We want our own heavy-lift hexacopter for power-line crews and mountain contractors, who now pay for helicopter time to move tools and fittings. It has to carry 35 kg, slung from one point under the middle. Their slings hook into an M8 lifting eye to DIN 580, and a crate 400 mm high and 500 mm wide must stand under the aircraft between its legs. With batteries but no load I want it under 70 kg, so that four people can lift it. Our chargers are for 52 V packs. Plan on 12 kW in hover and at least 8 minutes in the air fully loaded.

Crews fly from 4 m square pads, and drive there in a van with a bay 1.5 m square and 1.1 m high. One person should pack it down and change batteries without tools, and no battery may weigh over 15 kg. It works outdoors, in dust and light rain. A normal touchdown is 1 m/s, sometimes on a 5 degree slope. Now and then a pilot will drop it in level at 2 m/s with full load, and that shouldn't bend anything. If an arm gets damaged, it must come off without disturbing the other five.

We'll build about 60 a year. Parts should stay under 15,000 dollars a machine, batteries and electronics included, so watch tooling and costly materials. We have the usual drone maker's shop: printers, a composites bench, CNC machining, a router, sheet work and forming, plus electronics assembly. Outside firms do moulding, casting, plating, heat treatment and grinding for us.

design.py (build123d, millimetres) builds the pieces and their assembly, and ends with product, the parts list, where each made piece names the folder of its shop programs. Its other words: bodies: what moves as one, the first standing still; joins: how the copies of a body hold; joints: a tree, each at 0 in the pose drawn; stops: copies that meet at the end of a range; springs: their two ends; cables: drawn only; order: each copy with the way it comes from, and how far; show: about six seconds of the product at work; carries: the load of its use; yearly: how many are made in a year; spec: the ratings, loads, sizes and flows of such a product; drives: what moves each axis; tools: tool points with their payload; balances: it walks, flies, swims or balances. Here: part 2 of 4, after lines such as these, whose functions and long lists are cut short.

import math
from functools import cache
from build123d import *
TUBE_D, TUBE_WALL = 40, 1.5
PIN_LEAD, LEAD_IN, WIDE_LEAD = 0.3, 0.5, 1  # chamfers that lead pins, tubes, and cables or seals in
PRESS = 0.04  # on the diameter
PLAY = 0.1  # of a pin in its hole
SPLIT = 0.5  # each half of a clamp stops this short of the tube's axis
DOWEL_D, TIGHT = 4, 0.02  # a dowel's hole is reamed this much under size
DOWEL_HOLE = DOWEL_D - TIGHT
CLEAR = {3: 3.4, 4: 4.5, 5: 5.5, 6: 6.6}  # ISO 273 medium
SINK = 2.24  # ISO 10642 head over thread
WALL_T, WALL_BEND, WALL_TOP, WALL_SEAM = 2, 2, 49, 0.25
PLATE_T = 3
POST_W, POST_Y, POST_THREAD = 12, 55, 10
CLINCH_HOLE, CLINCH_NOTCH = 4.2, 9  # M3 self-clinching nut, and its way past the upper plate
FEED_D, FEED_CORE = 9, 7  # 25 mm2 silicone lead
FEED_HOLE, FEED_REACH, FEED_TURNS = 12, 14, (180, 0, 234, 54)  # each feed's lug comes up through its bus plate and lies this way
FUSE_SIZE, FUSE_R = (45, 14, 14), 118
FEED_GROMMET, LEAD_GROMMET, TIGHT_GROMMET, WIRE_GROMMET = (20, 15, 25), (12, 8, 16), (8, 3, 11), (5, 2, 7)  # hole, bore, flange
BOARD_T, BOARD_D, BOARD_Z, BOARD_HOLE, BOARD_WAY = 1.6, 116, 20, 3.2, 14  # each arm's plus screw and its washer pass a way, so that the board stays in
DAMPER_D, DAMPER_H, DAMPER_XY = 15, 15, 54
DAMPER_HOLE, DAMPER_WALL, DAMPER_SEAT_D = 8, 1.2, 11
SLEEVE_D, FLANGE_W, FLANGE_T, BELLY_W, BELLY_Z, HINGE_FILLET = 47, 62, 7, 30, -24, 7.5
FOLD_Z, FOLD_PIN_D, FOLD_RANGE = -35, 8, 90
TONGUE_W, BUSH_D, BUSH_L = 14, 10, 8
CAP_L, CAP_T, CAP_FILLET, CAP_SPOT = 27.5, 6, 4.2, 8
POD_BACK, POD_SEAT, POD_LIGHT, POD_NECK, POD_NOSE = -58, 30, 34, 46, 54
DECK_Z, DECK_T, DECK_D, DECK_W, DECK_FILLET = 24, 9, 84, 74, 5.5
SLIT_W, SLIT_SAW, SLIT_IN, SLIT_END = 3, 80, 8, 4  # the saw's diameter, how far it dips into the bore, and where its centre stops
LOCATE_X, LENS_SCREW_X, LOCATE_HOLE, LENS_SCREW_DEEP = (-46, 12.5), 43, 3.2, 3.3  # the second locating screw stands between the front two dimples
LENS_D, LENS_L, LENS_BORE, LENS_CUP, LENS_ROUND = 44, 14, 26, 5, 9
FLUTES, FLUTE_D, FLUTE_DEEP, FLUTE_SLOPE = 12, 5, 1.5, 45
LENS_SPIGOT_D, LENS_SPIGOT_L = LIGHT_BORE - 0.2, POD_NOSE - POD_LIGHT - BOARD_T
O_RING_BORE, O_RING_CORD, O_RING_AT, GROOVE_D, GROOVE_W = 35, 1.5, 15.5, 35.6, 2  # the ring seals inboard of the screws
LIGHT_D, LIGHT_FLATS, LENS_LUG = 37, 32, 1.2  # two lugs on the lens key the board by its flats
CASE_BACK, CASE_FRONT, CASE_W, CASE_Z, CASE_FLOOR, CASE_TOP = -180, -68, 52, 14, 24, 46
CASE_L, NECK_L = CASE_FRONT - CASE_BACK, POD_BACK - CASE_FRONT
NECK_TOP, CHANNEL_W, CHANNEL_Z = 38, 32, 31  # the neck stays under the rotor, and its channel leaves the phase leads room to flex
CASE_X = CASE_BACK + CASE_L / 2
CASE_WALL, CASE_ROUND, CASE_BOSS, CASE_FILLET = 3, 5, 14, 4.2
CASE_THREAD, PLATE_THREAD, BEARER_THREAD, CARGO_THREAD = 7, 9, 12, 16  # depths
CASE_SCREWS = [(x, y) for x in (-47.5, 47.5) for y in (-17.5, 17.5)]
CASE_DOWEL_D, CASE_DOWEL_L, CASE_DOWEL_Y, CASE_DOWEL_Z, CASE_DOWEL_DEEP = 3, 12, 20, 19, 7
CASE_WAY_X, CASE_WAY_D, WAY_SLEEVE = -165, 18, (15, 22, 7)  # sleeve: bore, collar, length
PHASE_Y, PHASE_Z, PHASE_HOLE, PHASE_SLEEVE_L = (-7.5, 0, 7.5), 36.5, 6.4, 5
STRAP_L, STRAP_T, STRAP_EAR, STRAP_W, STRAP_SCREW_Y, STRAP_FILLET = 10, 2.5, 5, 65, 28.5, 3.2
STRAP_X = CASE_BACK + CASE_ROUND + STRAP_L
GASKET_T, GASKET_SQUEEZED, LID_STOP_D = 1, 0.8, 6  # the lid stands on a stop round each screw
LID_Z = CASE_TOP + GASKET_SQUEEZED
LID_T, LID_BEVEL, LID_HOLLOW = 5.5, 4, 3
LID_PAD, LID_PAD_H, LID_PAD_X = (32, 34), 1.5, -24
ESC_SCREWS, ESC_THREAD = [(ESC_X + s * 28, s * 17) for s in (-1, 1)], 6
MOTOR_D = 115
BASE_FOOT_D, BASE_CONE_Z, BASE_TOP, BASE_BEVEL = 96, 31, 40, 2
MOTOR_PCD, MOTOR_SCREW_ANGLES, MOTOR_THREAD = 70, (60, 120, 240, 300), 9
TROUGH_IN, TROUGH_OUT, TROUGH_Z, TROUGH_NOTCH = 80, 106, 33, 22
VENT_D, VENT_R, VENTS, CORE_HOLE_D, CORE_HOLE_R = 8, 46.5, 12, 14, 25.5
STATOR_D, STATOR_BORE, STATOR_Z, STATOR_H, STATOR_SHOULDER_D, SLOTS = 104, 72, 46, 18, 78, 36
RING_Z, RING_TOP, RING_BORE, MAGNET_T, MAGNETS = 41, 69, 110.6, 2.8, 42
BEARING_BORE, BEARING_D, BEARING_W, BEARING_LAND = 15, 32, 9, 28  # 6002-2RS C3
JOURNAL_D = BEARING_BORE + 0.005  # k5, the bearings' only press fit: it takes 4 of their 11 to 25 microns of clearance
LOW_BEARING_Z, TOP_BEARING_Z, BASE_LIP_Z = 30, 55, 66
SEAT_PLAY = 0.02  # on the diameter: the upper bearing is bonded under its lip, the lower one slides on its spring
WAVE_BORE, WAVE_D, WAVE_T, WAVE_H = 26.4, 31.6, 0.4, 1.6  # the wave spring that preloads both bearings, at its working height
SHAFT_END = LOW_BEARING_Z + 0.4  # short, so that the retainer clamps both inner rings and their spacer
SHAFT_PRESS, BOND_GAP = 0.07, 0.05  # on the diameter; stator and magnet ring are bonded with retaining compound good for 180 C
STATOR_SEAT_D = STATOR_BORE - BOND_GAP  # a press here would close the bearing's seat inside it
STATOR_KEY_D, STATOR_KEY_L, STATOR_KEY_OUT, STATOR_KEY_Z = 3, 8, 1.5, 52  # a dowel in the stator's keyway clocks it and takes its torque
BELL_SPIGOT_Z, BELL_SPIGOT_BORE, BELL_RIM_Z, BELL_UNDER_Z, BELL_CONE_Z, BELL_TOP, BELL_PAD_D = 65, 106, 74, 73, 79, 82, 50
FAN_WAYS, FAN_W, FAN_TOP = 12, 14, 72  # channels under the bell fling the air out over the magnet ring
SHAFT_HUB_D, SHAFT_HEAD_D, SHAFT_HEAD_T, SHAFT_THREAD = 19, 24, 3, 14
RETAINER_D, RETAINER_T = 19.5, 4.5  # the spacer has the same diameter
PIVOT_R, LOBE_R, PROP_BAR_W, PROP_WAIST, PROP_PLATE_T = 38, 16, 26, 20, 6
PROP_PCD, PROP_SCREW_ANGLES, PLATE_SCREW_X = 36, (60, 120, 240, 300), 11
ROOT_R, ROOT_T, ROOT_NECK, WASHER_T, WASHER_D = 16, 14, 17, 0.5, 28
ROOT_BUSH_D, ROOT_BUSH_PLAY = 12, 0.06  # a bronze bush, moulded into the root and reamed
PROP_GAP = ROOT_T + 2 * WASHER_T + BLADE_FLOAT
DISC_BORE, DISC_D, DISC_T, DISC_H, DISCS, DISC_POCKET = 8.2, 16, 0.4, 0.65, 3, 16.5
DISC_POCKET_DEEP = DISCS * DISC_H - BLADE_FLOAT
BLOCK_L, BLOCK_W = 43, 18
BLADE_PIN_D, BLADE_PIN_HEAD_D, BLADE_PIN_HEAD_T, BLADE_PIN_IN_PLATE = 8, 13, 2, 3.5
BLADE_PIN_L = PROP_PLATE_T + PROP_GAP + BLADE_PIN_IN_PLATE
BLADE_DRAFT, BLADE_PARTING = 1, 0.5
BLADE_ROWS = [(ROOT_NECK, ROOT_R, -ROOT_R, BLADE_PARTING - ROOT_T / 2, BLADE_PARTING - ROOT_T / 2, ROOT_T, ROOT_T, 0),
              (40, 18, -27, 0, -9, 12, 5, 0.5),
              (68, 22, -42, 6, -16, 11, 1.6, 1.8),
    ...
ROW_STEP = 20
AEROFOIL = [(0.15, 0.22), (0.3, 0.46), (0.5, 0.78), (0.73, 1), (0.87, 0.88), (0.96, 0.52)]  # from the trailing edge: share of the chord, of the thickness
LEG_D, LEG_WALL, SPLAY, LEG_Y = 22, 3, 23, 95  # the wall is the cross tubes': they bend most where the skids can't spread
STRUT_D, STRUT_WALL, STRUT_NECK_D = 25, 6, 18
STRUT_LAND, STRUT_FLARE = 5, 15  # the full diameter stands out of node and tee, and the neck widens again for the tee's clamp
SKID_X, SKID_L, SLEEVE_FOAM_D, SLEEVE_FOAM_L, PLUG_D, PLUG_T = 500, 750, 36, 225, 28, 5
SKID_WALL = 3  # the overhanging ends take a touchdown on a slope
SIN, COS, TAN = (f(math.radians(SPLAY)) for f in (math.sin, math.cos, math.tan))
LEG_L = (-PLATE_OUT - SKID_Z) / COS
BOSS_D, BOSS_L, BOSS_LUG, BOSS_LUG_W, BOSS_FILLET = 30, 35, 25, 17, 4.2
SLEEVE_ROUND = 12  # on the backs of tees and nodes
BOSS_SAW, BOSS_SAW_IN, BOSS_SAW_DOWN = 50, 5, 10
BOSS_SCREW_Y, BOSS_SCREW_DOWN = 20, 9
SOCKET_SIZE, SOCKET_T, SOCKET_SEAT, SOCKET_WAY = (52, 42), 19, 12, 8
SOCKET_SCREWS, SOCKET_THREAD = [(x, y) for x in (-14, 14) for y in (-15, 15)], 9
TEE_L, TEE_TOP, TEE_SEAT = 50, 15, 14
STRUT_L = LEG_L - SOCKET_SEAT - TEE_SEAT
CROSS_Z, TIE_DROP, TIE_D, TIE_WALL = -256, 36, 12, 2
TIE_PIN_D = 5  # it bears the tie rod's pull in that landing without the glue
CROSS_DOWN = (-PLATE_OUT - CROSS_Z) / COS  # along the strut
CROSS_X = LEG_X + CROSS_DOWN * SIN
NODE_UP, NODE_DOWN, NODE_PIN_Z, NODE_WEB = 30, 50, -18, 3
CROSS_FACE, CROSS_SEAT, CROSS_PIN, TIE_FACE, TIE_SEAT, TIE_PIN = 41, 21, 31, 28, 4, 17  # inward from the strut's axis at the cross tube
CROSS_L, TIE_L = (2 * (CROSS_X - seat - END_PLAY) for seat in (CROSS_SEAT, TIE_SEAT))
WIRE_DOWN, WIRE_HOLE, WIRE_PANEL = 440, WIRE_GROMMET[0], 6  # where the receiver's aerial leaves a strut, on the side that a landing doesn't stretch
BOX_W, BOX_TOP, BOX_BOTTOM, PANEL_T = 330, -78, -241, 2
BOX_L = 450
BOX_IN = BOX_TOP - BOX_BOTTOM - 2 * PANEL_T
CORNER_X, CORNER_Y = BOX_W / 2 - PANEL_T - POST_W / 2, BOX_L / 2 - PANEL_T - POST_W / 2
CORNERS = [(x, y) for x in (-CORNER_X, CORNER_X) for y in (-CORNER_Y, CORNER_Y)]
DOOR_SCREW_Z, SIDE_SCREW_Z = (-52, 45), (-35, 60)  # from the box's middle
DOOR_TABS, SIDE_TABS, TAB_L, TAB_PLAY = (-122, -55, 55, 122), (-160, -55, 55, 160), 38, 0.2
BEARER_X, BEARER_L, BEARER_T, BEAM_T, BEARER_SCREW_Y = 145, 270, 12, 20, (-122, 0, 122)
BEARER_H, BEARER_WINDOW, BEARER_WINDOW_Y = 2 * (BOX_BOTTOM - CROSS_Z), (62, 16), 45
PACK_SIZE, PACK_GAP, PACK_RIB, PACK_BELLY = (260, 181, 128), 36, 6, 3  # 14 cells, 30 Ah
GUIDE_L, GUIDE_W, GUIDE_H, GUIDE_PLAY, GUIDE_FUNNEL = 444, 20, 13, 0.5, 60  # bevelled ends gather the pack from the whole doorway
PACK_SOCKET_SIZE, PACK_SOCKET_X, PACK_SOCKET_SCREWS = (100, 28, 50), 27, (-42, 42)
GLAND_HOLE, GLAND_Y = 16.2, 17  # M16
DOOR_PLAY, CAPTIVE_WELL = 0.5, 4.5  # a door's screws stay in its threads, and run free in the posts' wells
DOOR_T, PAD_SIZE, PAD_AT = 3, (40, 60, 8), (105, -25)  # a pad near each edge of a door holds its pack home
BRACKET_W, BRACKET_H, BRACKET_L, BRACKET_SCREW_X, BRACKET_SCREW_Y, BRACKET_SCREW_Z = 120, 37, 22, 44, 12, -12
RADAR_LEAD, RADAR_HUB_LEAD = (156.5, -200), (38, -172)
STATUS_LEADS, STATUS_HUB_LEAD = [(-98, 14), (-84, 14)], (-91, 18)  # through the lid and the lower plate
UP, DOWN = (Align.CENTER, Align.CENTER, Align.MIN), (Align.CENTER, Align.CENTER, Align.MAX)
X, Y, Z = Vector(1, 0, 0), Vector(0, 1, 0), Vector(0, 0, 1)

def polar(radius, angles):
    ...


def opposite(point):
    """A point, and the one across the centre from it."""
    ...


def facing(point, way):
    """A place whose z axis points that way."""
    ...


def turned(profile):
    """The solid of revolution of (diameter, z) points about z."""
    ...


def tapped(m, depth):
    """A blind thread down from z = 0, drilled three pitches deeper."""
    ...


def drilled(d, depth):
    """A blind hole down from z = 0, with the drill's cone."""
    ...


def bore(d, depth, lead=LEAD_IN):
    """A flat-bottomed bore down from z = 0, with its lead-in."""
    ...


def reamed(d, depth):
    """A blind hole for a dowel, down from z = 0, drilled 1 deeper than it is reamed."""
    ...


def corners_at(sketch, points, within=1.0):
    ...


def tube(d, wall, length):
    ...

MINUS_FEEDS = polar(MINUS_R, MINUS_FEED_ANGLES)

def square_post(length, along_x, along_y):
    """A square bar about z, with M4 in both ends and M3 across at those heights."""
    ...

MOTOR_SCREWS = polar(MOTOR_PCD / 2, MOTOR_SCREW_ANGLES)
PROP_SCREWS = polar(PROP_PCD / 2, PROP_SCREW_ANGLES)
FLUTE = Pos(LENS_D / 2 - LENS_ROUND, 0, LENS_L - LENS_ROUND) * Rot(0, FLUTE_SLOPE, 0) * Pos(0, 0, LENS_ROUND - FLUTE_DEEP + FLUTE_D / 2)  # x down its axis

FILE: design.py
def make_lens():
    with BuildPart() as lens:
        Cylinder(LENS_D / 2, LENS_L, align=UP)
        fillet(lens.edges().sort_by(Axis.Z)[-1], LENS_ROUND)
        with PolarLocations(0, FLUTES), Locations(FLUTE * Rot(0, 90, 0)):
            Cylinder(FLUTE_D / 2, 2 * LENS_ROUND, mode=Mode.SUBTRACT)
        Cylinder(LENS_SPIGOT_D / 2, LENS_SPIGOT_L + LENS_LUG, align=DOWN)
        chamfer(lens.edges().sort_by(Axis.Z)[0], LEAD_IN)
        with Locations(Z * -LENS_SPIGOT_L):
            Box(LIGHT_FLATS + 2 * PLAY, LENS_D, LENS_LUG, align=DOWN, mode=Mode.SUBTRACT)
        with BuildSketch(Plane.XY.offset(-O_RING_AT)):
            Circle(LENS_D / 2)
            Circle(GROOVE_D / 2, mode=Mode.SUBTRACT)
        extrude(amount=GROOVE_W / 2, both=True, mode=Mode.SUBTRACT)
        with Locations(Z * LENS_CUP):
            Cylinder(LENS_BORE / 2, LENS_CUP + LENS_SPIGOT_L, align=DOWN, mode=Mode.SUBTRACT)
        with Locations(*[facing((0, s * LENS_SPIGOT_D / 2, LENS_SCREW_X - POD_NOSE), Y * s) for s in (-1, 1)]):
            add(drilled(LOCATE_HOLE, LENS_SCREW_DEEP), mode=Mode.SUBTRACT)
    return lens.part


def make_light_board():
    with BuildPart() as board:
        Cylinder(LIGHT_D / 2, BOARD_T, align=UP)
        Box(LIGHT_FLATS, LIGHT_D, BOARD_T, align=UP, mode=Mode.INTERSECT)
    return board.part


def case_room():
    """The inside of the controller case, with a boss in each corner."""
    length, width = CASE_L - 2 * CASE_WALL, CASE_W - 2 * CASE_WALL
    with BuildSketch() as room:
        Rectangle(length, CASE_W - 2 * CASE_BOSS)
        Rectangle(CASE_L - 2 * CASE_BOSS, width)
        fillet(room.vertices(), CASE_FILLET)
    return room.sketch


def make_controller_case():
    ear_x = STRAP_X - CASE_X
    with BuildPart() as case:
        with BuildSketch(Plane.XY.offset(CASE_Z)):
            RectangleRounded(CASE_L, CASE_W, CASE_ROUND)
        extrude(amount=CASE_TOP - CASE_Z)
        with BuildSketch(Plane.XY.offset(CASE_Z)):  # the neck
            with Locations((NECK_L / 2, 0)):
                RectangleRounded(CASE_L + NECK_L, CASE_W, CASE_ROUND)
        extrude(amount=NECK_TOP - CASE_Z)
        with BuildSketch(Plane.XY.offset(CHANNEL_Z)):
            with Locations((CASE_L / 2 + NECK_L, 0)):
                RectangleRounded(2 * NECK_L, CHANNEL_W, CASE_FILLET)
        extrude(amount=NECK_TOP - CHANNEL_Z, mode=Mode.SUBTRACT)
        with BuildSketch(Plane.XY.offset(CASE_Z)) as ears:  # for the strap
            RectangleRounded(CASE_L, CASE_W, CASE_ROUND)
            with Locations((ear_x, 0)):
                RectangleRounded(STRAP_L, STRAP_W, 2)
            fillet(corners_at(ears, [(ear_x + u * STRAP_L / 2, v * CASE_W / 2) for u in (-1, 1) for v in (-1, 1)], 0.1), CAP_FILLET)
        extrude(amount=CASE_FLOOR - CASE_Z)
        with BuildSketch(Plane.XY.offset(CASE_FLOOR)):
            add(case_room())
        extrude(amount=CASE_TOP, mode=Mode.SUBTRACT)
        with Locations(facing((0, 0, 0), X)):
            Hole(TUBE_D / 2)
        with Locations((CASE_WAY_X - CASE_X, 0)):
            Hole(CASE_WAY_D / 2)
        with Locations(*[(x, y, LID_Z) for x, y in CASE_SCREWS]):
            Cylinder(LID_STOP_D / 2, GASKET_SQUEEZED, align=DOWN)
            add(tapped(3, CASE_THREAD), mode=Mode.SUBTRACT)
        with Locations(*[(x - CASE_X, y, CASE_FLOOR) for x, y in ESC_SCREWS]):
            add(tapped(3, ESC_THREAD), mode=Mode.SUBTRACT)
        with Locations((ear_x, -STRAP_SCREW_Y), (ear_x, STRAP_SCREW_Y)):
            Hole(3 / 2)
        with Locations(*[facing((CASE_L / 2, y, PHASE_Z), X) for y in PHASE_Y]):
            Hole(PHASE_HOLE / 2, PHASE_SLEEVE_L + 1)
        with Locations(*[facing((CASE_L / 2 + NECK_L, y, CASE_DOWEL_Z), X) for y in (-CASE_DOWEL_Y, CASE_DOWEL_Y)]):
            add(reamed(CASE_DOWEL_D + PLAY, CASE_DOWEL_DEEP), mode=Mode.SUBTRACT)
    return case.part


def make_case_gasket():
    with BuildPart() as gasket:
        with BuildSketch():
            RectangleRounded(CASE_L, CASE_W, CASE_ROUND)
            add(case_room(), mode=Mode.SUBTRACT)
        extrude(amount=GASKET_T)
        with Locations(*CASE_SCREWS):
            Hole(LID_STOP_D / 2 + 0.2)
    return gasket.part


def make_case_lid():
    with BuildPart() as lid:
        with BuildSketch():
            RectangleRounded(CASE_L, CASE_W, CASE_ROUND)
        extrude(amount=LID_T)
        chamfer(lid.edges().group_by(Axis.Z)[-1], LID_BEVEL)
        with BuildSketch(Plane.XY.offset(LID_T)):
            with Locations((LID_PAD_X, 0)):
                RectangleRounded(*LID_PAD, 7)
        extrude(amount=LID_PAD_H)
        with BuildSketch():
            RectangleRounded(CASE_L - 2 * CASE_BOSS, CASE_W - 2 * LID_BEVEL - 2, CASE_ROUND + 0.5)
        extrude(amount=LID_HOLLOW, mode=Mode.SUBTRACT)
        with Locations(*[(x, y, LID_T) for x, y in CASE_SCREWS]):
            CounterSinkHole(CLEAR[3] / 2, SINK * 3 / 2, counter_sink_angle=90)
    return lid.part


STRAP_TOP = CASE_Z - 2 * SPLIT


def make_case_strap():
    with BuildPart() as strap:
        with BuildSketch(Plane.YZ) as section:
            outer = TUBE_D / 2 + STRAP_T
            Circle(outer)
            Rectangle(2 * outer, outer, align=(Align.CENTER, Align.MIN))
            with Locations((0, STRAP_TOP)):
                Rectangle(STRAP_W, STRAP_EAR, align=(Align.CENTER, Align.MAX))
                Rectangle(STRAP_W, outer, align=(Align.CENTER, Align.MIN), mode=Mode.SUBTRACT)
            fillet(corners_at(section, [(s * outer, STRAP_TOP - STRAP_EAR) for s in (-1, 1)]), STRAP_FILLET)
            Circle(TUBE_D / 2, mode=Mode.SUBTRACT)
            Rectangle(TUBE_D, outer, align=(Align.CENTER, Align.MIN), mode=Mode.SUBTRACT)
        extrude(amount=STRAP_L / 2, both=True)
        with Locations((0, -STRAP_SCREW_Y), (0, STRAP_SCREW_Y)):
            Hole(CLEAR[3] / 2)
    return strap.part


# ================================================================ Motor
STATOR_TOP, BEARING_TOP = STATOR_Z + STATOR_H, TOP_BEARING_Z + BEARING_W
BASE_UNDERSIDE = [(BASE_FOOT_D, DECK_Z), (MOTOR_D, BASE_CONE_Z), (MOTOR_D, BASE_TOP - BASE_BEVEL)]
BASE_TOPSIDE = [(STATOR_BORE - 4, BASE_LIP_Z), (STATOR_BORE - 4, STATOR_TOP + 1), (STATOR_SEAT_D, STATOR_TOP - 1), (STATOR_SEAT_D, STATOR_Z),
                (STATOR_SHOULDER_D, STATOR_Z), (STATOR_SHOULDER_D, BASE_TOP), (MOTOR_D - 2 * BASE_BEVEL, BASE_TOP), (MOTOR_D, BASE_TOP - BASE_BEVEL)]
BASE_BORE = [(BEARING_D + 2 * LEAD_IN, DECK_Z), (BEARING_D + SEAT_PLAY, DECK_Z + LEAD_IN), (BEARING_D + SEAT_PLAY, BEARING_TOP), (BEARING_LAND, BEARING_TOP), (BEARING_LAND, BASE_LIP_Z)]
STATOR_KEY = facing((STATOR_SEAT_D / 2, 0, STATOR_KEY_Z), X)
VENT_HOLES = polar(VENT_R, range(15, 360, 360 // VENTS))
CORE_HOLES = polar(CORE_HOLE_R, range(30, 360, 60))


def make_motor_base():
    with BuildPart() as base:
        add(turned(BASE_UNDERSIDE + BASE_TOPSIDE[-2::-1] + BASE_BORE[::-1]))
        with BuildSketch(Plane.XY.offset(TROUGH_Z)):  # room for the windings, and a notch for their leads
            Circle(TROUGH_OUT / 2)
            with Locations((-MOTOR_D / 2, 0)):
                Rectangle(TROUGH_NOTCH, TROUGH_NOTCH)
            Circle(TROUGH_IN / 2, mode=Mode.SUBTRACT)
        extrude(amount=BASE_TOP - TROUGH_Z, mode=Mode.SUBTRACT)
        for d, points in ((VENT_D, VENT_HOLES), (CORE_HOLE_D, CORE_HOLES)):
            with Locations(*points):
                Hole(d / 2)
        with Locations(*[facing((x, y, DECK_Z), -Z) for x, y in MOTOR_SCREWS]):
            add(tapped(5, MOTOR_THREAD), mode=Mode.SUBTRACT)
        with Locations(STATOR_KEY):
            add(reamed(STATOR_KEY_D - TIGHT, STATOR_KEY_L - STATOR_KEY_OUT), mode=Mode.SUBTRACT)
    return base.part


BELL_TOPSIDE = [(BELL_PAD_D, BELL_TOP), (BELL_PAD_D, BELL_CONE_Z), (MOTOR_D - 1, BELL_RIM_Z), (MOTOR_D, BELL_RIM_Z - LEAD_IN)]
BELL_SPIGOT = [(RING_BORE - 2 * LEAD_IN, BELL_SPIGOT_Z), (RING_BORE - BOND_GAP, BELL_SPIGOT_Z + LEAD_IN), (RING_BORE - BOND_GAP, RING_TOP), (MOTOR_D, RING_TOP), (MOTOR_D, BELL_RIM_Z - LEAD_IN)]
BELL_UNDERSIDE = [(BELL_SPIGOT_BORE, BELL_SPIGOT_Z), (BELL_SPIGOT_BORE, RING_TOP + 0.5), (BELL_PAD_D, BELL_UNDER_Z), (SHAFT_HUB_D, BELL_UNDER_Z)]
BELL_BORE = [(SHAFT_HUB_D + 2 * LEAD_IN, BELL_TOP), (SHAFT_HUB_D, BELL_TOP - LEAD_IN)]


def make_motor_bell():
    with BuildPart() as bell:
        add(turned(BELL_TOPSIDE + BELL_SPIGOT[-2::-1] + BELL_UNDERSIDE + BELL_BORE[::-1]))
        with Locations(Z * FAN_TOP), PolarLocations(BELL_PAD_D / 2, FAN_WAYS):
            Box(MOTOR_D / 2, FAN_W, FAN_TOP - BELL_SPIGOT_Z, align=(Align.MIN, Align.CENTER, Align.MAX), mode=Mode.SUBTRACT)
        with Locations(*PROP_SCREWS):
            Hole(4 / 2)
    return bell.part


SHAFT_TOP = BELL_TOP + SHAFT_HEAD_T
SHAFT_PROFILE = [(BEARING_BORE - 2 * LEAD_IN, SHAFT_END), (JOURNAL_D, SHAFT_END + LEAD_IN), (JOURNAL_D, BEARING_TOP), (SHAFT_HUB_D - 2 * LEAD_IN, BEARING_TOP),
                 (SHAFT_HUB_D + SHAFT_PRESS, BEARING_TOP + LEAD_IN), (SHAFT_HUB_D + SHAFT_PRESS, BELL_TOP), (SHAFT_HEAD_D - PLAY, BELL_TOP),
                 (SHAFT_HEAD_D - PLAY, SHAFT_TOP - LEAD_IN), (SHAFT_HEAD_D - PLAY - 2 * LEAD_IN, SHAFT_TOP)]


def make_motor_shaft():
    with BuildPart() as shaft:
        add(turned([(0, SHAFT_END), *SHAFT_PROFILE, (0, SHAFT_TOP)]))
        with Locations(facing(Z * SHAFT_END, -Z)):
            add(tapped(6, SHAFT_THREAD), mode=Mode.SUBTRACT)
    return shaft.part


SPACER_L = TOP_BEARING_Z - LOW_BEARING_Z - BEARING_W


def make_bearing_spacer():
    """Stands between the inner rings, and backs the upper one while the shaft is pressed in."""
    with BuildPart() as spacer:
        Cylinder(RETAINER_D / 2, SPACER_L, align=UP)
        Hole((BEARING_BORE + PLAY) / 2)
        chamfer(spacer.edges().filter_by(GeomType.CIRCLE), PIN_LEAD)
    return spacer.part


def make_retainer():
    with BuildPart() as retainer:
        Cylinder(RETAINER_D / 2, RETAINER_T, align=DOWN)
        CounterSinkHole(CLEAR[6] / 2, SINK * 6 / 2, counter_sink_angle=90)
    return retainer.part


# ================================================================ Propeller
PROP_PILOT_DEEP, BLADE_PIN_SINK = SHAFT_HEAD_T + 0.3, BLADE_PIN_HEAD_D + 0.5
PIVOTS = [(-PIVOT_R, 0), (PIVOT_R, 0)]
PLATE_SCREWS = [(-PLATE_SCREW_X, 0), (PLATE_SCREW_X, 0)]


def dog_bone(waist, flange, radius):
    with BuildSketch() as plan:
        Rectangle(2 * PIVOT_R, waist)
        with Locations(*PIVOTS):
            Circle(LOBE_R)
        if flange:
            Circle(flange / 2)
        fillet([v for v in plan.vertices() if abs(v.X) < PIVOT_R and abs(v.Y) > 1], radius)
    return plan.sketch


def make_propeller_hub():
    with BuildPart() as hub:
        extrude(dog_bone(PROP_BAR_W, BELL_PAD_D, 5.5), amount=PROP_PLATE_T)
        Box(BLOCK_L, BLOCK_W, PROP_PLATE_T + PROP_GAP, align=UP)
        with Locations(facing((0, 0, 0), -Z)):
            add(bore(SHAFT_HEAD_D, PROP_PILOT_DEEP), mode=Mode.SUBTRACT)
        with Locations(*[facing(p, -Z) for p in PIVOTS]):
            CounterBoreHole(BLADE_PIN_D / 2, BLADE_PIN_SINK / 2, BLADE_PIN_HEAD_T)
        with Locations(*PROP_SCREWS):
            Hole(CLEAR[4] / 2)
        with Locations(*[(x, y, PROP_PLATE_T + PROP_GAP) for x, y in PLATE_SCREWS]):
            add(tapped(4, PLATE_THREAD), mode=Mode.SUBTRACT)
    return hub.part


def make_propeller_plate():
    with BuildPart() as plate:
        extrude(dog_bone(PROP_WAIST, 0, 20), amount=PROP_PLATE_T)
        for points, d, m in ((PIVOTS, BLADE_PIN_D + PLAY, 5), (PLATE_SCREWS, CLEAR[4], 4)):
            with Locations(*[(x, y, PROP_PLATE_T) for x, y in points]):
                CounterSinkHole(d / 2, SINK * m / 2, counter_sink_angle=90)
        with Locations(*PIVOTS):
            Hole(DISC_POCKET / 2, DISC_POCKET_DEEP)
    return plate.part


BLADE_PIN_SEAT = PROP_PLATE_T  # the pin is pressed into the hub up to here, and eased above
BLADE_PIN_PROFILE = [(BLADE_PIN_D - 0.6, BLADE_PIN_L), (BLADE_PIN_D, BLADE_PIN_L - 0.3), (BLADE_PIN_D, BLADE_PIN_SEAT), (BLADE_PIN_D + PRESS, BLADE_PIN_SEAT - 0.3),
                     (BLADE_PIN_D + PRESS, BLADE_PIN_HEAD_T), (BLADE_PIN_HEAD_D, BLADE_PIN_HEAD_T), (BLADE_PIN_HEAD_D, 0)]
BLADE_PIN_THREAD = 11
BLADE_PIN_MOUTH = SINK * 5 - 2 * (2 * PROP_PLATE_T + PROP_GAP - BLADE_PIN_L)  # goes on from the plate's countersink, so the screw seats on the pin


def make_blade_pin():
    with BuildPart() as pin:
        add(turned([(0, BLADE_PIN_L), *BLADE_PIN_PROFILE, (0, 0)]))
        with Locations(Z * BLADE_PIN_L):
            add(tapped(5, BLADE_PIN_THREAD), mode=Mode.SUBTRACT)
            Cone(0, BLADE_PIN_MOUTH / 2, BLADE_PIN_MOUTH / 2, align=DOWN, mode=Mode.SUBTRACT)
    return pin.part


def make_blade_washer():
    with BuildPart() as washer:
        Cylinder(WASHER_D / 2, WASHER_T, align=UP)
        Hole(BLADE_PIN_D / 2 + 0.2)
    return washer.part

def even_rows(given):
    """Rows at even steps, on curves that never overshoot the given ones."""
    pairs, start, length = list(zip(given, given[1:])), given[0][0], given[-1][0] - given[0][0]
    rates = [[(v - u) / (b[0] - a[0]) for u, v in zip(a, b)] for a, b in pairs]
    slopes = [rates[0], *([2 * p * q / (p + q) if p * q > 0 else 0 for p, q in zip(a, b)] for a, b in zip(rates, rates[1:])), rates[-1]]
    rows, steps = [], round(length / ROW_STEP)
    for i in range(steps + 1):
        x = start + length * i / steps
        k = next(k for k, (a, b) in enumerate(pairs) if x <= b[0] + 1e-6)
        a, b = pairs[k]
        h, t = b[0] - a[0], (x - a[0]) / (b[0] - a[0])
        rows.append([(1 + 2 * t) * (1 - t) ** 2 * u + t * (1 - t) ** 2 * h * p + t * t * (3 - 2 * t) * v + t * t * (t - 1) * h * q for u, v, p, q in zip(a, b, slopes[k], slopes[k + 1])])
    return rows


def camber_line(row, share):
    """The height of a row's mean line at a share of its chord, from the trailing edge."""
    z_lead, z_trail, camber = row[3], row[4], row[-1]
    return z_trail + share * (z_lead - z_trail) + 4 * camber * share * (1 - share)


BLADE_LEAN = math.tan(math.radians(BLADE_DRAFT))


@cache
def make_blade_ccw():
    """A loft through the rows, on a round root that holds the bush. Turns anticlockwise seen from above."""
    with BuildPart() as piece:
        for row in even_rows(BLADE_ROWS):
            x, y_lead, y_trail, _, _, thick, edge, _ = row

            def skin(share, rise, inset=0):
                return (y_trail + inset + share * (y_lead - y_trail - 2 * inset), camber_line(row, share) - BLADE_PARTING + rise)
            with BuildSketch(Plane.YZ.offset(x)):
                with BuildLine():
                    shape = [(0, 0), *AEROFOIL, (1, 0)]
                    back = Spline(*[skin(s, edge + 0.85 * (thick - edge) * f, edge * BLADE_LEAN) for s, f in shape])
                    face = Spline(*[skin(s, -0.15 * (thick - edge) * f) for s, f in shape])
                    Line(back @ 0, face @ 0)
                    Line(back @ 1, face @ 1)
                make_face()
        loft()
        for z, r in ((-ROOT_T / 2, ROOT_R), (ROOT_T / 2, ROOT_R - ROOT_T * BLADE_LEAN)):
            with BuildSketch(Plane.XY.offset(z)):
                with BuildLine():
                    Polyline((0, -r), (ROOT_NECK, -r), (ROOT_NECK, r), (0, r))
                    ThreePointArc((0, r), (-r, 0), (0, -r))
                make_face()
        loft()
        Hole(ROOT_BUSH_D / 2)
    return piece.part


def make_blade_cw():
    with BuildPart() as piece:
        mirror(make_blade_ccw(), about=Plane.XZ)
    return piece.part


# ================================================================ Landing gear. Fittings have z up along their strut and x outward.
BOSS_SAW_Y = (STRUT_D + BOSS_SAW) / 2 - BOSS_SAW_IN


def clamp_boss():
    """A slit socket for a strut, standing on z = 0, with its lug toward +y."""
    with BuildPart() as boss:
        with BuildSketch() as plan:
            Circle(BOSS_D / 2)
            Rectangle(BOSS_LUG_W, BOSS_LUG, align=(Align.CENTER, Align.MIN))
            fillet(corners_at(plan, [(s * BOSS_LUG_W / 2, math.sqrt(BOSS_D ** 2 - BOSS_LUG_W ** 2) / 2) for s in (-1, 1)]), BOSS_FILLET)
        extrude(amount=BOSS_L)
        with BuildSketch(Plane.YZ):
            SlotCenterPoint((BOSS_SAW_Y, BOSS_L), (BOSS_SAW_Y, BOSS_L - BOSS_SAW_DOWN), BOSS_SAW)
        extrude(amount=SLIT_W / 2, both=True, mode=Mode.SUBTRACT)
        with Locations(facing((0, BOSS_SCREW_Y, BOSS_L - BOSS_SCREW_DOWN), X)):
            Hole(4 / 2)
            Cylinder(CLEAR[4] / 2, BOSS_D, align=UP, mode=Mode.SUBTRACT)
    return boss.part


LEVEL = Rot(0, SPLAY, 0)  # level axes, seen from a fitting
SOCKET_BOSS = Rot(0, 0, 90) * Rot(180, 0, 0)  # hanging, lug outward


def make_leg_socket():
    with BuildPart() as socket:
        with BuildSketch(Plane.XY.offset(-SOCKET_T)):
            RectangleRounded(*SOCKET_SIZE, 5)
        extrude(amount=2 * SOCKET_T)
        split(bisect_by=Plane(LEVEL), keep=Keep.BOTTOM)
        with Locations(Pos(0, 0, -SOCKET_T) * SOCKET_BOSS):
            add(clamp_boss())
        with Locations(facing(Z * -(SOCKET_T + BOSS_L), -Z)):
            add(bore(STRUT_D, SOCKET_T + BOSS_L - SOCKET_SEAT), mode=Mode.SUBTRACT)
        Hole(SOCKET_WAY / 2)
        with Locations(*[LEVEL * Pos(x, y) for x, y in SOCKET_SCREWS]):
            add(tapped(4, SOCKET_THREAD), mode=Mode.SUBTRACT)
    return socket.part


def make_skid_tee():
    with BuildPart() as tee:
        with BuildSketch(Plane.XZ):
            RectangleRounded(BOSS_D, BOSS_D, SLEEVE_ROUND)
            Rectangle(BOSS_D, TEE_TOP, align=(Align.CENTER, Align.MIN))
        extrude(amount=TEE_L / 2, both=True)
        with Locations(Z * TEE_TOP):
            add(clamp_boss())
        with Locations(Z * (TEE_TOP + BOSS_L)):
            add(bore(STRUT_D, TEE_TOP + BOSS_L - TEE_SEAT), mode=Mode.SUBTRACT)
        with Locations(facing(Y * TEE_L / 2, Y)):
            add(bore(LEG_D + PLAY, TEE_L), mode=Mode.SUBTRACT)
        with Locations(facing((0, 0, 0), X)):
            Hole(DOWEL_HOLE / 2)
    return tee.part


def level(x, z):
    """A point given level and upright, in a fitting's x and z."""
    return x * COS + z * SIN, z * COS - x * SIN


def make_leg_node():
    """A sleeve with stubs for the cross tube and the tie rod. The strut is only bolted in it, and can be changed."""
    with BuildPart() as node:
        with BuildSketch(Plane.XZ) as profile:
            with Locations((0, -NODE_DOWN)):
                Rectangle(BOSS_D, NODE_UP + NODE_DOWN, align=(Align.CENTER, Align.MIN))
            for drop, d, face in ((0, LEG_D, CROSS_FACE), (TIE_DROP, TIE_D, TIE_FACE)):
                half = d / 2 + NODE_WEB
                Polygon(*[level(x, z - drop) for x, z in ((-face, half), (-face, -half), ((drop + half) * TAN, -half), ((drop - half) * TAN, half))], align=None)
            fillet([v for v in profile.vertices() if abs(v.X + BOSS_D / 2) < 0.01 and 1 - NODE_DOWN < v.Y < NODE_UP - 1], CAP_FILLET)
        extrude(amount=BOSS_D / 2, both=True)
        with BuildSketch():
            Rectangle(BOSS_D, BOSS_D, align=(Align.MIN, Align.CENTER))
            RectangleRounded(BOSS_D, BOSS_D, SLEEVE_ROUND, mode=Mode.SUBTRACT)
        extrude(amount=2 * NODE_DOWN, both=True, mode=Mode.SUBTRACT)
        with Locations(Z * NODE_UP):
            add(bore(STRUT_D + PLAY, NODE_UP + NODE_DOWN + 5), mode=Mode.SUBTRACT)
        for drop, d, face, seat in ((0, LEG_D, CROSS_FACE, CROSS_SEAT), (TIE_DROP, TIE_D, TIE_FACE, TIE_SEAT)):
            with Locations(LEVEL * facing((-face, 0, -drop), -X)):
                add(bore(d + PLAY, face - seat), mode=Mode.SUBTRACT)
        with Locations(facing(Z * NODE_PIN_Z, Y)):
            Hole((DOWEL_D + PLAY) / 2)
        for x, drop, d in ((CROSS_PIN, 0, DOWEL_D), (TIE_PIN, TIE_DROP, TIE_PIN_D)):
            with Locations(LEVEL * facing((-x, 0, -drop), Y)):
                Hole((d - TIGHT) / 2)
    return node.part


def pinned_tube(length, pins, d=LEG_D, wall=LEG_WALL, pin_d=DOWEL_D):
    with BuildPart() as piece:
        add(tube(d, wall, length))
        with Locations(*[facing(X * x, Y) for x in pins]):
            Hole((pin_d + PLAY) / 2)
    return piece.part


STRUT_MID = SOCKET_SEAT + STRUT_L / 2  # down from the lower plate
STRUT_PIN, STRUT_WIRE = STRUT_MID - CROSS_DOWN + NODE_PIN_Z, STRUT_MID - WIRE_DOWN
STRUT_ROOT = STRUT_MID - CROSS_DOWN - NODE_DOWN - STRUT_LAND
STRUT_FOOT = STRUT_MID - LEG_L + TEE_TOP + BOSS_L + STRUT_LAND
STRUT_NECK = STRUT_FOOT + STRUT_FLARE
STRUT_TAPER = [(STRUT_D, STRUT_ROOT), (STRUT_NECK_D, STRUT_NECK), (STRUT_D, STRUT_FOOT)]
WIRE_SEAT_D = STRUT_D - (STRUT_D - STRUT_NECK_D) * (STRUT_ROOT - STRUT_WIRE) / (STRUT_ROOT - STRUT_NECK)
SKID_PINS = (SKID_L / 2 - LEG_Y, SKID_L / 2 + LEG_Y)
CROSS_PINS, TIE_PINS = ([length / 2 + s * (CROSS_X - pin) for s in (-1, 1)] for length, pin in ((CROSS_L, CROSS_PIN), (TIE_L, TIE_PIN)))


def make_strut():
    """A tapered spring leg, about its middle, with its foot down."""
    way, end = STRUT_D - 2 * STRUT_WALL, STRUT_L / 2
    with BuildPart() as strut:
        add(turned([(way, end), (STRUT_D, end), *STRUT_TAPER, (STRUT_D, -end), (way, -end)]))
        with Locations(facing(Z * STRUT_PIN, Y)):
            Hole((DOWEL_D + PLAY) / 2)
        with Locations(facing((0, STRUT_D / 2, STRUT_WIRE), Y)):
            Hole(WIRE_HOLE / 2, STRUT_D / 2)
    return strut.part


def make_skid():
    return pinned_tube(SKID_L, SKID_PINS, wall=SKID_WALL)


def make_cross_tube():
    return pinned_tube(CROSS_L, CROSS_PINS)


def make_tie_rod():
    return pinned_tube(TIE_L, TIE_PINS, TIE_D, TIE_WALL, TIE_PIN_D)


def make_skid_sleeve():
    return tube(SLEEVE_FOAM_D, (SLEEVE_FOAM_D - LEG_D) / 2, SLEEVE_FOAM_L)


# ================================================================ Battery box
def bearer(thick):
    """A bar on both cross tubes, which lie along x."""
    with BuildPart() as bar:
        with BuildSketch(Plane.YZ) as profile:
            Rectangle(BEARER_L, BEARER_H)
            chamfer(profile.vertices().group_by(Axis.Y)[0], BEARER_H / 3)
            with Locations((-BEARER_WINDOW_Y, 0), (BEARER_WINDOW_Y, 0)):
                SlotOverall(*BEARER_WINDOW, mode=Mode.SUBTRACT)
        extrude(amount=thick / 2, both=True)
        with Locations(*[facing((thick / 2, y, 0), X) for y in (-LEG_Y, LEG_Y)]):
            add(bore(LEG_D + PLAY, thick), mode=Mode.SUBTRACT)
    return bar.part


def make_bearer():
    with BuildPart() as bar:
        add(bearer(BEARER_T))
        with Locations(*[(0, y, BEARER_H / 2) for y in BEARER_SCREW_Y]):
            add(tapped(4, BEARER_THREAD), mode=Mode.SUBTRACT)
    return bar.part


def make_cargo_beam():
    with BuildPart() as beam:
        add(bearer(BEAM_T))
        with Locations(facing(Z * -BEARER_H / 2, -Z)):
            add(tapped(8, CARGO_THREAD), mode=Mode.SUBTRACT)  # for an eye bolt DIN 580 M8
    return beam.part


GUIDE_SCREWS = [(x, y) for x in (-BEARER_X, BEARER_X) for y in BEARER_SCREW_Y]
PACK_SOCKET_Y = PACK_SOCKET_SIZE[1] / 2 - PACK_GAP
SOCKET_FLOOR_SCREWS = [(s * (PACK_SOCKET_X + x), s * PACK_SOCKET_Y) for s in (1, -1) for x in PACK_SOCKET_SCREWS]
GLANDS = opposite((0, -GLAND_Y)) + MINUS_FEEDS
BRACKET_SCREWS = [(x, BRACKET_SCREW_Y - BOX_L / 2) for x in (-BRACKET_SCREW_X, BRACKET_SCREW_X)]


def box_deck(door_tabs, pattern):
    """The floor or the lid, notched for the tabs of the sides and doors."""
    notch = (TAB_L + 2 * TAB_PLAY, 2 * (PANEL_T + TAB_PLAY))
    with BuildPart() as deck:
        with BuildSketch():
            Rectangle(BOX_W, BOX_L)
            with Locations(*[(s * BOX_W / 2, y) for s in (-1, 1) for y in SIDE_TABS]):
                Rectangle(*notch[::-1], mode=Mode.SUBTRACT)
            for x in door_tabs:
                with Locations((x, -BOX_L / 2), (x, BOX_L / 2)):
                    Rectangle(*notch, mode=Mode.SUBTRACT)
        extrude(amount=PANEL_T)
        for d, points in [(CLEAR[4], CORNERS), *pattern]:
            with Locations(*points):
                Hole(d / 2)
    return deck.part


def make_box_floor():
    return box_deck([], [(CLEAR[4], GUIDE_SCREWS + SOCKET_FLOOR_SCREWS), (CLEAR[3], BRACKET_SCREWS), (TIGHT_GROMMET[0], [RADAR_LEAD])])


def make_box_lid():
    return box_deck(DOOR_TABS, [(GLAND_HOLE, GLANDS), (TIGHT_GROMMET[0], [RADAR_LEAD, *STATUS_LEADS])])


SIDE_SCREWS, DOOR_SCREWS = ([(s * reach, z) for s in (-1, 1) for z in heights] for reach, heights in ((CORNER_Y, SIDE_SCREW_Z), (CORNER_X, DOOR_SCREW_Z)))


def box_panel(length, thick, play, tabs, screw_hole, screws):
    with BuildPart() as panel:
        with BuildSketch():
            Rectangle(length, BOX_IN - 2 * play)
            with Locations(*tabs):
                Rectangle(TAB_L - 2 * play, 2 * PANEL_T)
        extrude(amount=thick)
        with Locations(*screws):
            Hole(screw_hole / 2)
    return panel.part


def make_box_side():
    return box_panel(BOX_L - 2 * PANEL_T, PANEL_T, 0, [(y, s * BOX_IN / 2) for y in SIDE_TABS for s in (-1, 1)], CLEAR[3], SIDE_SCREWS)


def make_box_door():
    return box_panel(BOX_W, DOOR_T, DOOR_PLAY, [(x, BOX_IN / 2) for x in DOOR_TABS], 3, DOOR_SCREWS)


def make_box_post():
    """The door is toward -y."""
    with BuildPart() as post:
        add(square_post(BOX_IN, SIDE_SCREW_Z, DOOR_SCREW_Z))
        with Locations(*[facing((0, -POST_W / 2, z), -Y) for z in DOOR_SCREW_Z]):
            add(drilled(CLEAR[3], CAPTIVE_WELL), mode=Mode.SUBTRACT)
    return post.part


GUIDE_FACE = PACK_SIZE[0] / 2 + GUIDE_PLAY - BEARER_X
GUIDE_SECTION = [(GUIDE_FACE + PACK_RIB, 0), (GUIDE_FACE + GUIDE_W, 0), (GUIDE_FACE + GUIDE_W, GUIDE_H), (GUIDE_FACE, GUIDE_H), (GUIDE_FACE, PACK_RIB + GUIDE_PLAY), (GUIDE_FACE + PACK_RIB, PACK_RIB + GUIDE_PLAY)]


def make_pack_guide():
    with BuildPart() as guide:
        with BuildSketch(Plane.XZ):
            Polygon(*GUIDE_SECTION, align=None)
        extrude(amount=GUIDE_L / 2, both=True)
        for end in (-1, 1):
            split(bisect_by=Plane((GUIDE_FACE + GUIDE_W, end * GUIDE_L / 2, 0), z_dir=(Y * end).rotate(Axis.Z, end * GUIDE_FUNNEL)), keep=Keep.BOTTOM)
        with Locations(*[(0, y) for y in BEARER_SCREW_Y]):
            Hole(CLEAR[4] / 2)
    return guide.part


def make_door_pad():
    with BuildPart() as pad:
        Box(*PAD_SIZE, align=UP)
    return pad.part


def make_radar_bracket():
    """An angle under the front edge of the floor."""
    with BuildPart() as bracket:
        with BuildSketch(Plane.YZ) as section:
            Polygon((0, 0), (0, -BRACKET_H), (PANEL_T, -BRACKET_H), (PANEL_T, -PANEL_T), (BRACKET_L, -PANEL_T), (BRACKET_L, 0), align=None)
            fillet(corners_at(section, [(0, 0)]), WALL_BEND + PANEL_T)
            fillet(corners_at(section, [(PANEL_T, -PANEL_T)], 0.1), WALL_BEND)
        extrude(amount=BRACKET_W / 2, both=True)
        with Locations(*[(x, BRACKET_SCREW_Y) for x, _ in BRACKET_SCREWS]):
            Hole(CLINCH_HOLE / 2)
        with Locations(*[facing((x, 0, BRACKET_SCREW_Z), Y) for x, _ in BRACKET_SCREWS]):
            Hole(CLEAR[3] / 2)
    return bracket.part


# ================================================================ Bought parts
CAP_HEAD = {3: 5.5, 4: 7, 5: 8.5}  # ISO 4762
BUTTON_HEAD = {3: 5.7, 4: 7.6, 5: 9.5, 6: 10.5}  # ISO 7380
KEY = {3: 2, 4: 2.5, 5: 3, 6: 4}  # of button and countersunk heads; a cap head takes the next
ARM_LUG, SUPPLY_LUG = (6.4, 11, 2, 20.5, 6.8, 4.8, 9), (4.3, 8, 1.6, 14, 4.2, 2.6, 7)  # hole, width, thickness, reach; the barrel's outside, bore and length
LUG_HOLE, LUG_W, LUG_T = ARM_LUG[:3]
FEED_LUG_DROP, FEED_BARREL_L = 21, 13
THUMB_H, THUMB_WAIST, THUMB_L = 4, 8, 12
M6_WASHER_T, SHOULDER_THREAD = 1.6, (2.6, 11)  # DIN 127 B, ISO 7379
M4_NUT, M6_NUT = (4, 7, 3.2, 5), (6, 10, 5.2, 7)  # ISO 10511: thread, flats, height of the hexagon, height
BUTTON_TRAVEL, BUTTON_DEPTH, BUTTON_TAB, BUTTON_TABS = 2.5, 26, 7, (-4, 0, 4)  # the tabs: normally closed, common, normally open
CABLE_GLAND_D = 16  # entry thread, major diameter
CABLE_GLAND_TL = 8  # length of the entry thread, from the hexagon
CABLE_GLAND_RING = 1  # sealing ring under the hexagon, squeezed
CABLE_GLAND_S = 19  # spanner size of body and dome nut
CABLE_GLAND_H = 23  # height above the panel, tightened
CABLE_GLAND_HEX = 5.5  # top of the body's hexagon above the panel
CABLE_GLAND_NECK = 16.1  # neck inside the dome nut
CABLE_GLAND_SEAL = 13.2  # outside of the seal
CABLE_GLAND_CMAX = 10  # thickest cable
CABLE_GLAND_NS = 22  # spanner size of the locknut
CABLE_GLAND_NT = 5  # thickness of the locknut
CABLE_GLAND_PANEL = 2  # panel between sealing ring and locknut, as drawn
GLAND_THREAD = CABLE_GLAND_TL - CABLE_GLAND_RING
SMA_D, SMA_L, SMA_NUT_T, AERIAL_D, AERIAL_L = 6.35, 10, 2, 10, 55  # 1/4-36 UNS
GROMMET_LIP = 2
EYE_THREAD, EYE_H = 13, 36  # DIN 580 M8


def socket_screw(head, m, length, key, deep):
    """A head of (diameter, z) points from its top down, on a shank that points to -z."""
    with BuildPart() as screw:
        top, tip = head[0][1], 0.12 * m
        add(turned([(0, top), *head, (m, tip - length), (m - 2 * tip, -length), (0, -length)]))
        with BuildSketch(Plane.XY.offset(top)):
            RegularPolygon(key / 2, 6, major_radius=False)
        extrude(amount=-deep, mode=Mode.SUBTRACT)
    return screw.part


def make_cap_screw(m, length):
    d = CAP_HEAD[m]
    return socket_screw([(d - 0.2 * m, m), (d, 0.9 * m), (d, 0), (m, 0)], m, length, KEY[m + 1], 0.55 * m)


def make_button_screw(m, length):
    d, k = BUTTON_HEAD[m], 0.55 * m
    return socket_screw([(1.25 * KEY[m], k), (0.9 * d, 0.4 * k), (d, 0.15 * k), (d, 0), (m, 0)], m, length, KEY[m], 0.6 * k)


def make_countersunk_screw(m, length):
    return socket_screw([(SINK * m, 0), (m, (1 - SINK) * m / 2)], m, length, KEY[m], 0.4 * m)


def make_shoulder_screw():
    top, (neck, end) = BELLY_W + 5.5, SHOULDER_THREAD
    return socket_screw([(12, top), (13, top - 0.5), (13, BELLY_W), (7.5, BELLY_W), (7.5, BELLY_W - 2), (FOLD_PIN_D, BELLY_W - 2), (FOLD_PIN_D, 0), (4.6, 0), (4.6, -neck), (6, -neck)], 6, end, 4, 3.3)


def make_set_screw(m, length, key, dog=0):
    """Down from z = 0, with a flat end or a dog point."""
    point = [(m, dog - length), (DOWEL_D, dog - length), (DOWEL_D, -length)] if dog else [(m, 0.1 * m - length), (0.8 * m, -length)]
    with BuildPart() as screw:
        add(turned([(0, 0), (m, 0), *point, (0, -length)]))
        with BuildSketch():
            RegularPolygon(key / 2, 6, major_radius=False)
        extrude(amount=-key, mode=Mode.SUBTRACT)
    return screw.part


def make_thumb_screw():
    with BuildPart() as screw:
        add(turned([(0, THUMB_H), (11.4, THUMB_H), (12, THUMB_H - 0.3), (12, 0.3), (11.4, 0), (2.3, 0), (2.3, -THUMB_WAIST), (3, -THUMB_WAIST), (3, 0.3 - THUMB_L), (2.4, -THUMB_L), (0, -THUMB_L)]))
        with PolarLocations(6, 34):
            Box(0.6, 0.6, THUMB_H, rotation=(0, 0, 45), align=UP, mode=Mode.SUBTRACT)
    return screw.part


def make_disc_spring(inner, outer, thick, height):
    return turned([(outer, 0), (outer, thick), (inner, height), (inner, height - thick)])


def make_wave_spring():
    """Three waves."""
    rise, angles = (WAVE_H - WAVE_T) / 2, range(0, 360, 10)
    heights = [rise + rise * math.cos(math.radians(3 * a)) for a in angles]
    rims = [Edge.make_spline([(x, y, z) for (x, y), z in zip(polar(d / 2, angles), heights)], periodic=True) for d in (WAVE_BORE, WAVE_D)]
    with BuildPart() as spring:
        extrude(Face.make_surface_from_curves(*rims), amount=WAVE_T, dir=Z)
    return spring.part


def make_dowel(d, length):
    return turned([(0, 0), (d - 1, 0), (d, 0.5), (d, length - 0.5), (d - 1, length), (0, length)])


def make_ring(inner, outer, height):
    return turned([(inner, 0), (outer, 0), (outer, height), (inner, height)])


def make_nut(d, flats, height):
    with BuildPart() as nut:
        with BuildSketch():
            RegularPolygon(flats / 2, 6, major_radius=False)
        extrude(amount=height)
        Hole(d / 2)
    return nut.part


def make_lock_nut(m, flats, hexagon, height):
    with BuildPart() as nut:
        add(make_nut(m, flats, hexagon))
        add(turned([(m, hexagon), (0.94 * flats, hexagon), (0.8 * flats, height), (m, height)]))
    return nut.part


def make_clinch_nut():
    return turned([(3, -0.9), (CLINCH_HOLE, -0.9), (CLINCH_HOLE, 0), (6.3, 0), (6.3, 1.5), (3, 1.5)])


def make_pillar(m, flats, length, thread):
    with BuildPart() as pillar:
        Cylinder(0.59 * flats, length, align=UP)
        chamfer(pillar.edges().filter_by(GeomType.CIRCLE), 0.08 * flats)
        with BuildSketch():
            RegularPolygon(flats / 2, 6, major_radius=False, rotation=30)
        extrude(amount=length, mode=Mode.INTERSECT)
        with Locations(Z * thread / 2, Z * (length - thread / 2)):
            Cylinder(m / 2, thread, mode=Mode.SUBTRACT)
    return pillar.part


def make_wrapped_bush():
    return turned([(FOLD_PIN_D, 0), (BUSH_D - 0.6, 0), (BUSH_D, 0.6), (BUSH_D, BUSH_L - 0.6), (BUSH_D - 0.6, BUSH_L), (FOLD_PIN_D, BUSH_L)])


def make_grommet(size, panel):
    hole, way, flange = size
    return turned([(way + 1, GROMMET_LIP), (flange - 1, GROMMET_LIP), (flange, GROMMET_LIP - 0.5), (flange, 0), (hole, 0), (hole, -panel), (hole + 1.2, -panel), (hole - 0.8, -panel - 3),
                   (way + 1, -panel - 3), (way, -panel - 2.5), (way, GROMMET_LIP - 0.5)])


def make_o_ring():
    with BuildPart() as ring:
        Torus((O_RING_BORE + O_RING_CORD) / 2, O_RING_CORD / 2)
    return ring.part


def make_sleeve():
    way, collar, length = WAY_SLEEVE
    return turned([(way + 1, 1), (collar, 1), (collar, 0), (CASE_WAY_D, 0), (CASE_WAY_D, -length), (way + 1, -length), (way, 0.5 - length), (way, 0.5)])


def make_damper_rubber():
    """A hollow ball standing on z = 0, with a barbed neck through the plate below and another through the tray."""
    neck, seat, middle, way = DAMPER_HOLE / 2, DAMPER_SEAT_D / 2, DAMPER_H / 2, DAMPER_HOLE / 2 - 1.5
    with BuildPart() as damper:
        with BuildSketch(Plane.XZ):
            with BuildLine():
                Polyline((way, 1.5), (way, -PLATE_T - 3), (neck - 0.5, -PLATE_T - 3), (neck + 0.7, -PLATE_T), (neck, -PLATE_T), (neck, 0), (seat, 0))
                mirror(about=Plane.XZ.offset(-middle))
                ThreePointArc((seat, 0), (DAMPER_D / 2, middle), (seat, DAMPER_H))
                ThreePointArc((way, 1.5), (DAMPER_D / 2 - DAMPER_WALL, middle), (way, DAMPER_H - 1.5))
            make_face()
        revolve(axis=Axis.Z)
    return damper.part


def cable_gland_helper(s, z, h):
    with BuildPart() as hexagon:
        with Locations((0, 0, z)):
            Cylinder(0.578 * s, h, align=(Align.CENTER, Align.CENTER, Align.MIN))
        chamfer(hexagon.faces().sort_by(Axis.Z)[-1].edges(), 0.05 * s)
        with BuildSketch(Plane.XY.offset(z)):
            RegularPolygon(s / 2, 6, major_radius=False)
        extrude(amount=h, mode=Mode.INTERSECT)
    return hexagon.part


def make_cable_gland_body():
    r, top, end = CABLE_GLAND_D / 2, 0.66 * CABLE_GLAND_H, CABLE_GLAND_RING - CABLE_GLAND_TL
    with BuildPart() as body:
        add(cable_gland_helper(CABLE_GLAND_S, CABLE_GLAND_RING, CABLE_GLAND_HEX - CABLE_GLAND_RING))
        with BuildSketch(Plane.XZ):  # entry thread below, neck for the dome nut above
            Polygon((0, end), (r - 0.7, end), (r, end + 0.7), (r, CABLE_GLAND_RING + 0.5), (CABLE_GLAND_NECK / 2, CABLE_GLAND_RING + 0.5), (CABLE_GLAND_NECK / 2, top), (0, top), align=None)
        revolve(axis=Axis.Z)
        with BuildSketch(Plane.XZ):  # cable bore, and the pocket of the seal
            Polygon((0, -CABLE_GLAND_TL - 1), (CABLE_GLAND_CMAX / 2 + 0.4, -CABLE_GLAND_TL - 1), (CABLE_GLAND_CMAX / 2 + 0.4, CABLE_GLAND_HEX), (CABLE_GLAND_SEAL / 2, CABLE_GLAND_HEX), (CABLE_GLAND_SEAL / 2, top + 1), (0, top + 1), align=None)
        revolve(axis=Axis.Z, mode=Mode.SUBTRACT)
    return body.part


def make_cable_gland_seal():
    with BuildPart() as seal:
        with BuildSketch(Plane.XZ):
            Polygon((CABLE_GLAND_CMAX / 2, CABLE_GLAND_HEX), (CABLE_GLAND_SEAL / 2 - 0.05, CABLE_GLAND_HEX), (CABLE_GLAND_SEAL / 2 - 0.05, 0.7 * CABLE_GLAND_H), (CABLE_GLAND_CMAX / 2 + 0.6, 0.93 * CABLE_GLAND_H), (CABLE_GLAND_CMAX / 2, 0.93 * CABLE_GLAND_H), align=None)
        revolve(axis=Axis.Z)
        with BuildSketch():  # the sealing ring under the hexagon
            Circle(CABLE_GLAND_S / 2)
            Circle(CABLE_GLAND_D / 2 + 0.1, mode=Mode.SUBTRACT)
        extrude(amount=CABLE_GLAND_RING)
    return seal.part


def make_cable_gland_dome_nut():
    low, mouth = CABLE_GLAND_HEX + 1, CABLE_GLAND_CMAX / 2 + 0.7
    with BuildPart() as nut:
        add(cable_gland_helper(CABLE_GLAND_S, low, 0.64 * CABLE_GLAND_H - low))
        with BuildSketch(Plane.XZ):  # the rounded dome
            with BuildLine():
                Polyline((0, low), (0.48 * CABLE_GLAND_S, low), (0.48 * CABLE_GLAND_S, 0.7 * CABLE_GLAND_H))
                RadiusArc((0.48 * CABLE_GLAND_S, 0.7 * CABLE_GLAND_H), (mouth + 0.5, CABLE_GLAND_H), -0.42 * CABLE_GLAND_S)
                Polyline((mouth + 0.5, CABLE_GLAND_H), (0, CABLE_GLAND_H), (0, low))
            make_face()
        revolve(axis=Axis.Z)
        with BuildSketch(Plane.XZ):  # thread, then the cone that squeezes the seal
            Polygon((0, low - 1), (CABLE_GLAND_NECK / 2 + 0.05, low - 1), (CABLE_GLAND_NECK / 2 + 0.05, 0.67 * CABLE_GLAND_H), (CABLE_GLAND_SEAL / 2, 0.7 * CABLE_GLAND_H + 0.1), (mouth, 0.93 * CABLE_GLAND_H), (mouth, CABLE_GLAND_H + 1), (0, CABLE_GLAND_H + 1), align=None)
        revolve(axis=Axis.Z, mode=Mode.SUBTRACT)
    return nut.part


def make_cable_gland_locknut():
    with BuildPart() as nut:
        add(cable_gland_helper(CABLE_GLAND_NS, CABLE_GLAND_PANEL, CABLE_GLAND_NT), rotation=(180, 0, 0))
        Cylinder(CABLE_GLAND_D / 2 + 0.05, 4 * CABLE_GLAND_H, mode=Mode.SUBTRACT)
    return nut.part


def make_fuse_holder():
    with BuildPart() as holder:
        Box(*FUSE_SIZE, align=UP)
        fillet(holder.edges().filter_by(Axis.X), 2)
    return holder.part


def make_ring_terminal(hole, width, thick, reach, barrel, way, barrel_l):
    with BuildPart() as lug:
        with BuildSketch():
            Circle(width / 2)
            Rectangle(width / 2, width, align=(Align.MIN, Align.CENTER))
            Circle(hole / 2, mode=Mode.SUBTRACT)
        extrude(amount=thick)
        for x, size, r in ((width / 2, (width, thick), 0.2 * thick), (reach - barrel_l, (barrel, barrel), barrel / 2 - 0.02)):
            with BuildSketch(Plane.YZ.offset(x)):
                with Locations((0, size[1] / 2)):
                    RectangleRounded(*size, r)
        loft()
        with Locations(facing((reach, 0, barrel / 2), X)):
            Cylinder(barrel / 2, barrel_l, align=DOWN)
            Cylinder(way / 2, barrel_l, align=DOWN, mode=Mode.SUBTRACT)
    return lug.part


def make_feed_lug():
    """The palm lies on z = 0 toward +x, and the barrel hangs on the z axis."""
    bend, barrel_top = LUG_T / 2, FEED_BARREL_L - FEED_LUG_DROP
    with BuildPart() as lug:
        with BuildSketch(Plane.XZ) as side:
            Polygon((-bend, -LUG_T), (bend, -LUG_T), (bend, 0), (FEED_REACH, 0), (FEED_REACH, LUG_T), (-bend, LUG_T), align=None)
            fillet(corners_at(side, [(-bend, LUG_T)]), bend + LUG_T)
            fillet(corners_at(side, [(bend, 0)], 0.1), bend)
        extrude(amount=LUG_W / 2, both=True)
        with Locations(X * FEED_REACH):
            Cylinder(LUG_W / 2, LUG_T, align=UP)
            Hole(LUG_HOLE / 2)
        for z, size, r in ((-LUG_T, (LUG_T, LUG_W), 0.2 * LUG_T), (barrel_top, (FEED_D, FEED_D), FEED_D / 2 - 0.02)):
            with BuildSketch(Plane.XY.offset(z)):
                RectangleRounded(*size, r)
        loft()
        with Locations(Z * -FEED_LUG_DROP):
            add(make_ring(FEED_CORE, FEED_D, FEED_BARREL_L))
    return lug.part


def make_eye_bolt():
    with BuildPart() as bolt:
        add(turned([(0, -EYE_THREAD), (6.5, -EYE_THREAD), (8, 0.75 - EYE_THREAD), (8, 0), (20, 0), (20, 2.7), (4.5, 6), (0, 6)]))
        with Locations(Location(Z * EYE_H / 2, (90, 0, 0))):
            Torus(14, 4)
    return bolt.part


def make_tube_plug():
    way = LEG_D - 2 * SKID_WALL
    ribs = [point for z in (-3, -7, -11) for point in ((way - 2, z), (way + 0.5, z), (way + 0.5, z - 0.5), (way - 2, z - 2))]
    return turned([(0, PLUG_T), (PLUG_D - 4, PLUG_T), (PLUG_D, PLUG_T - 2), (PLUG_D, 0), (way - 2, 0), *ribs, (way - 2, -15), (way - 6, -15), (way - 6, 0), (0, 0)])


def make_button_body():
    with BuildPart() as body:
        add(turned([(0, -3.1), (12.2, -3.1), (12.2, 2), (16.4, 2), (18, 1.2), (18, 0), (16, 0), (16, -15), (14, -15), (14, -BUTTON_DEPTH), (0, -BUTTON_DEPTH)]))
        with Locations(*[(x, 0, -BUTTON_DEPTH) for x in BUTTON_TABS]):
            Box(0.5, 2.8, BUTTON_TAB, align=DOWN)
    return body.part


def make_button_nut():
    with BuildPart() as nut:
        with BuildSketch(Plane.XY.offset(-WALL_T)):
            RegularPolygon(18 / 2, 6, major_radius=False)
            Circle(16 / 2 + 0.04, mode=Mode.SUBTRACT)
        extrude(amount=-3)
    return nut.part


def make_button_cap():
    return turned([(0, -0.5), (12, -0.5), (12, 2), (11.5, 2.3), (0, 2.3)])
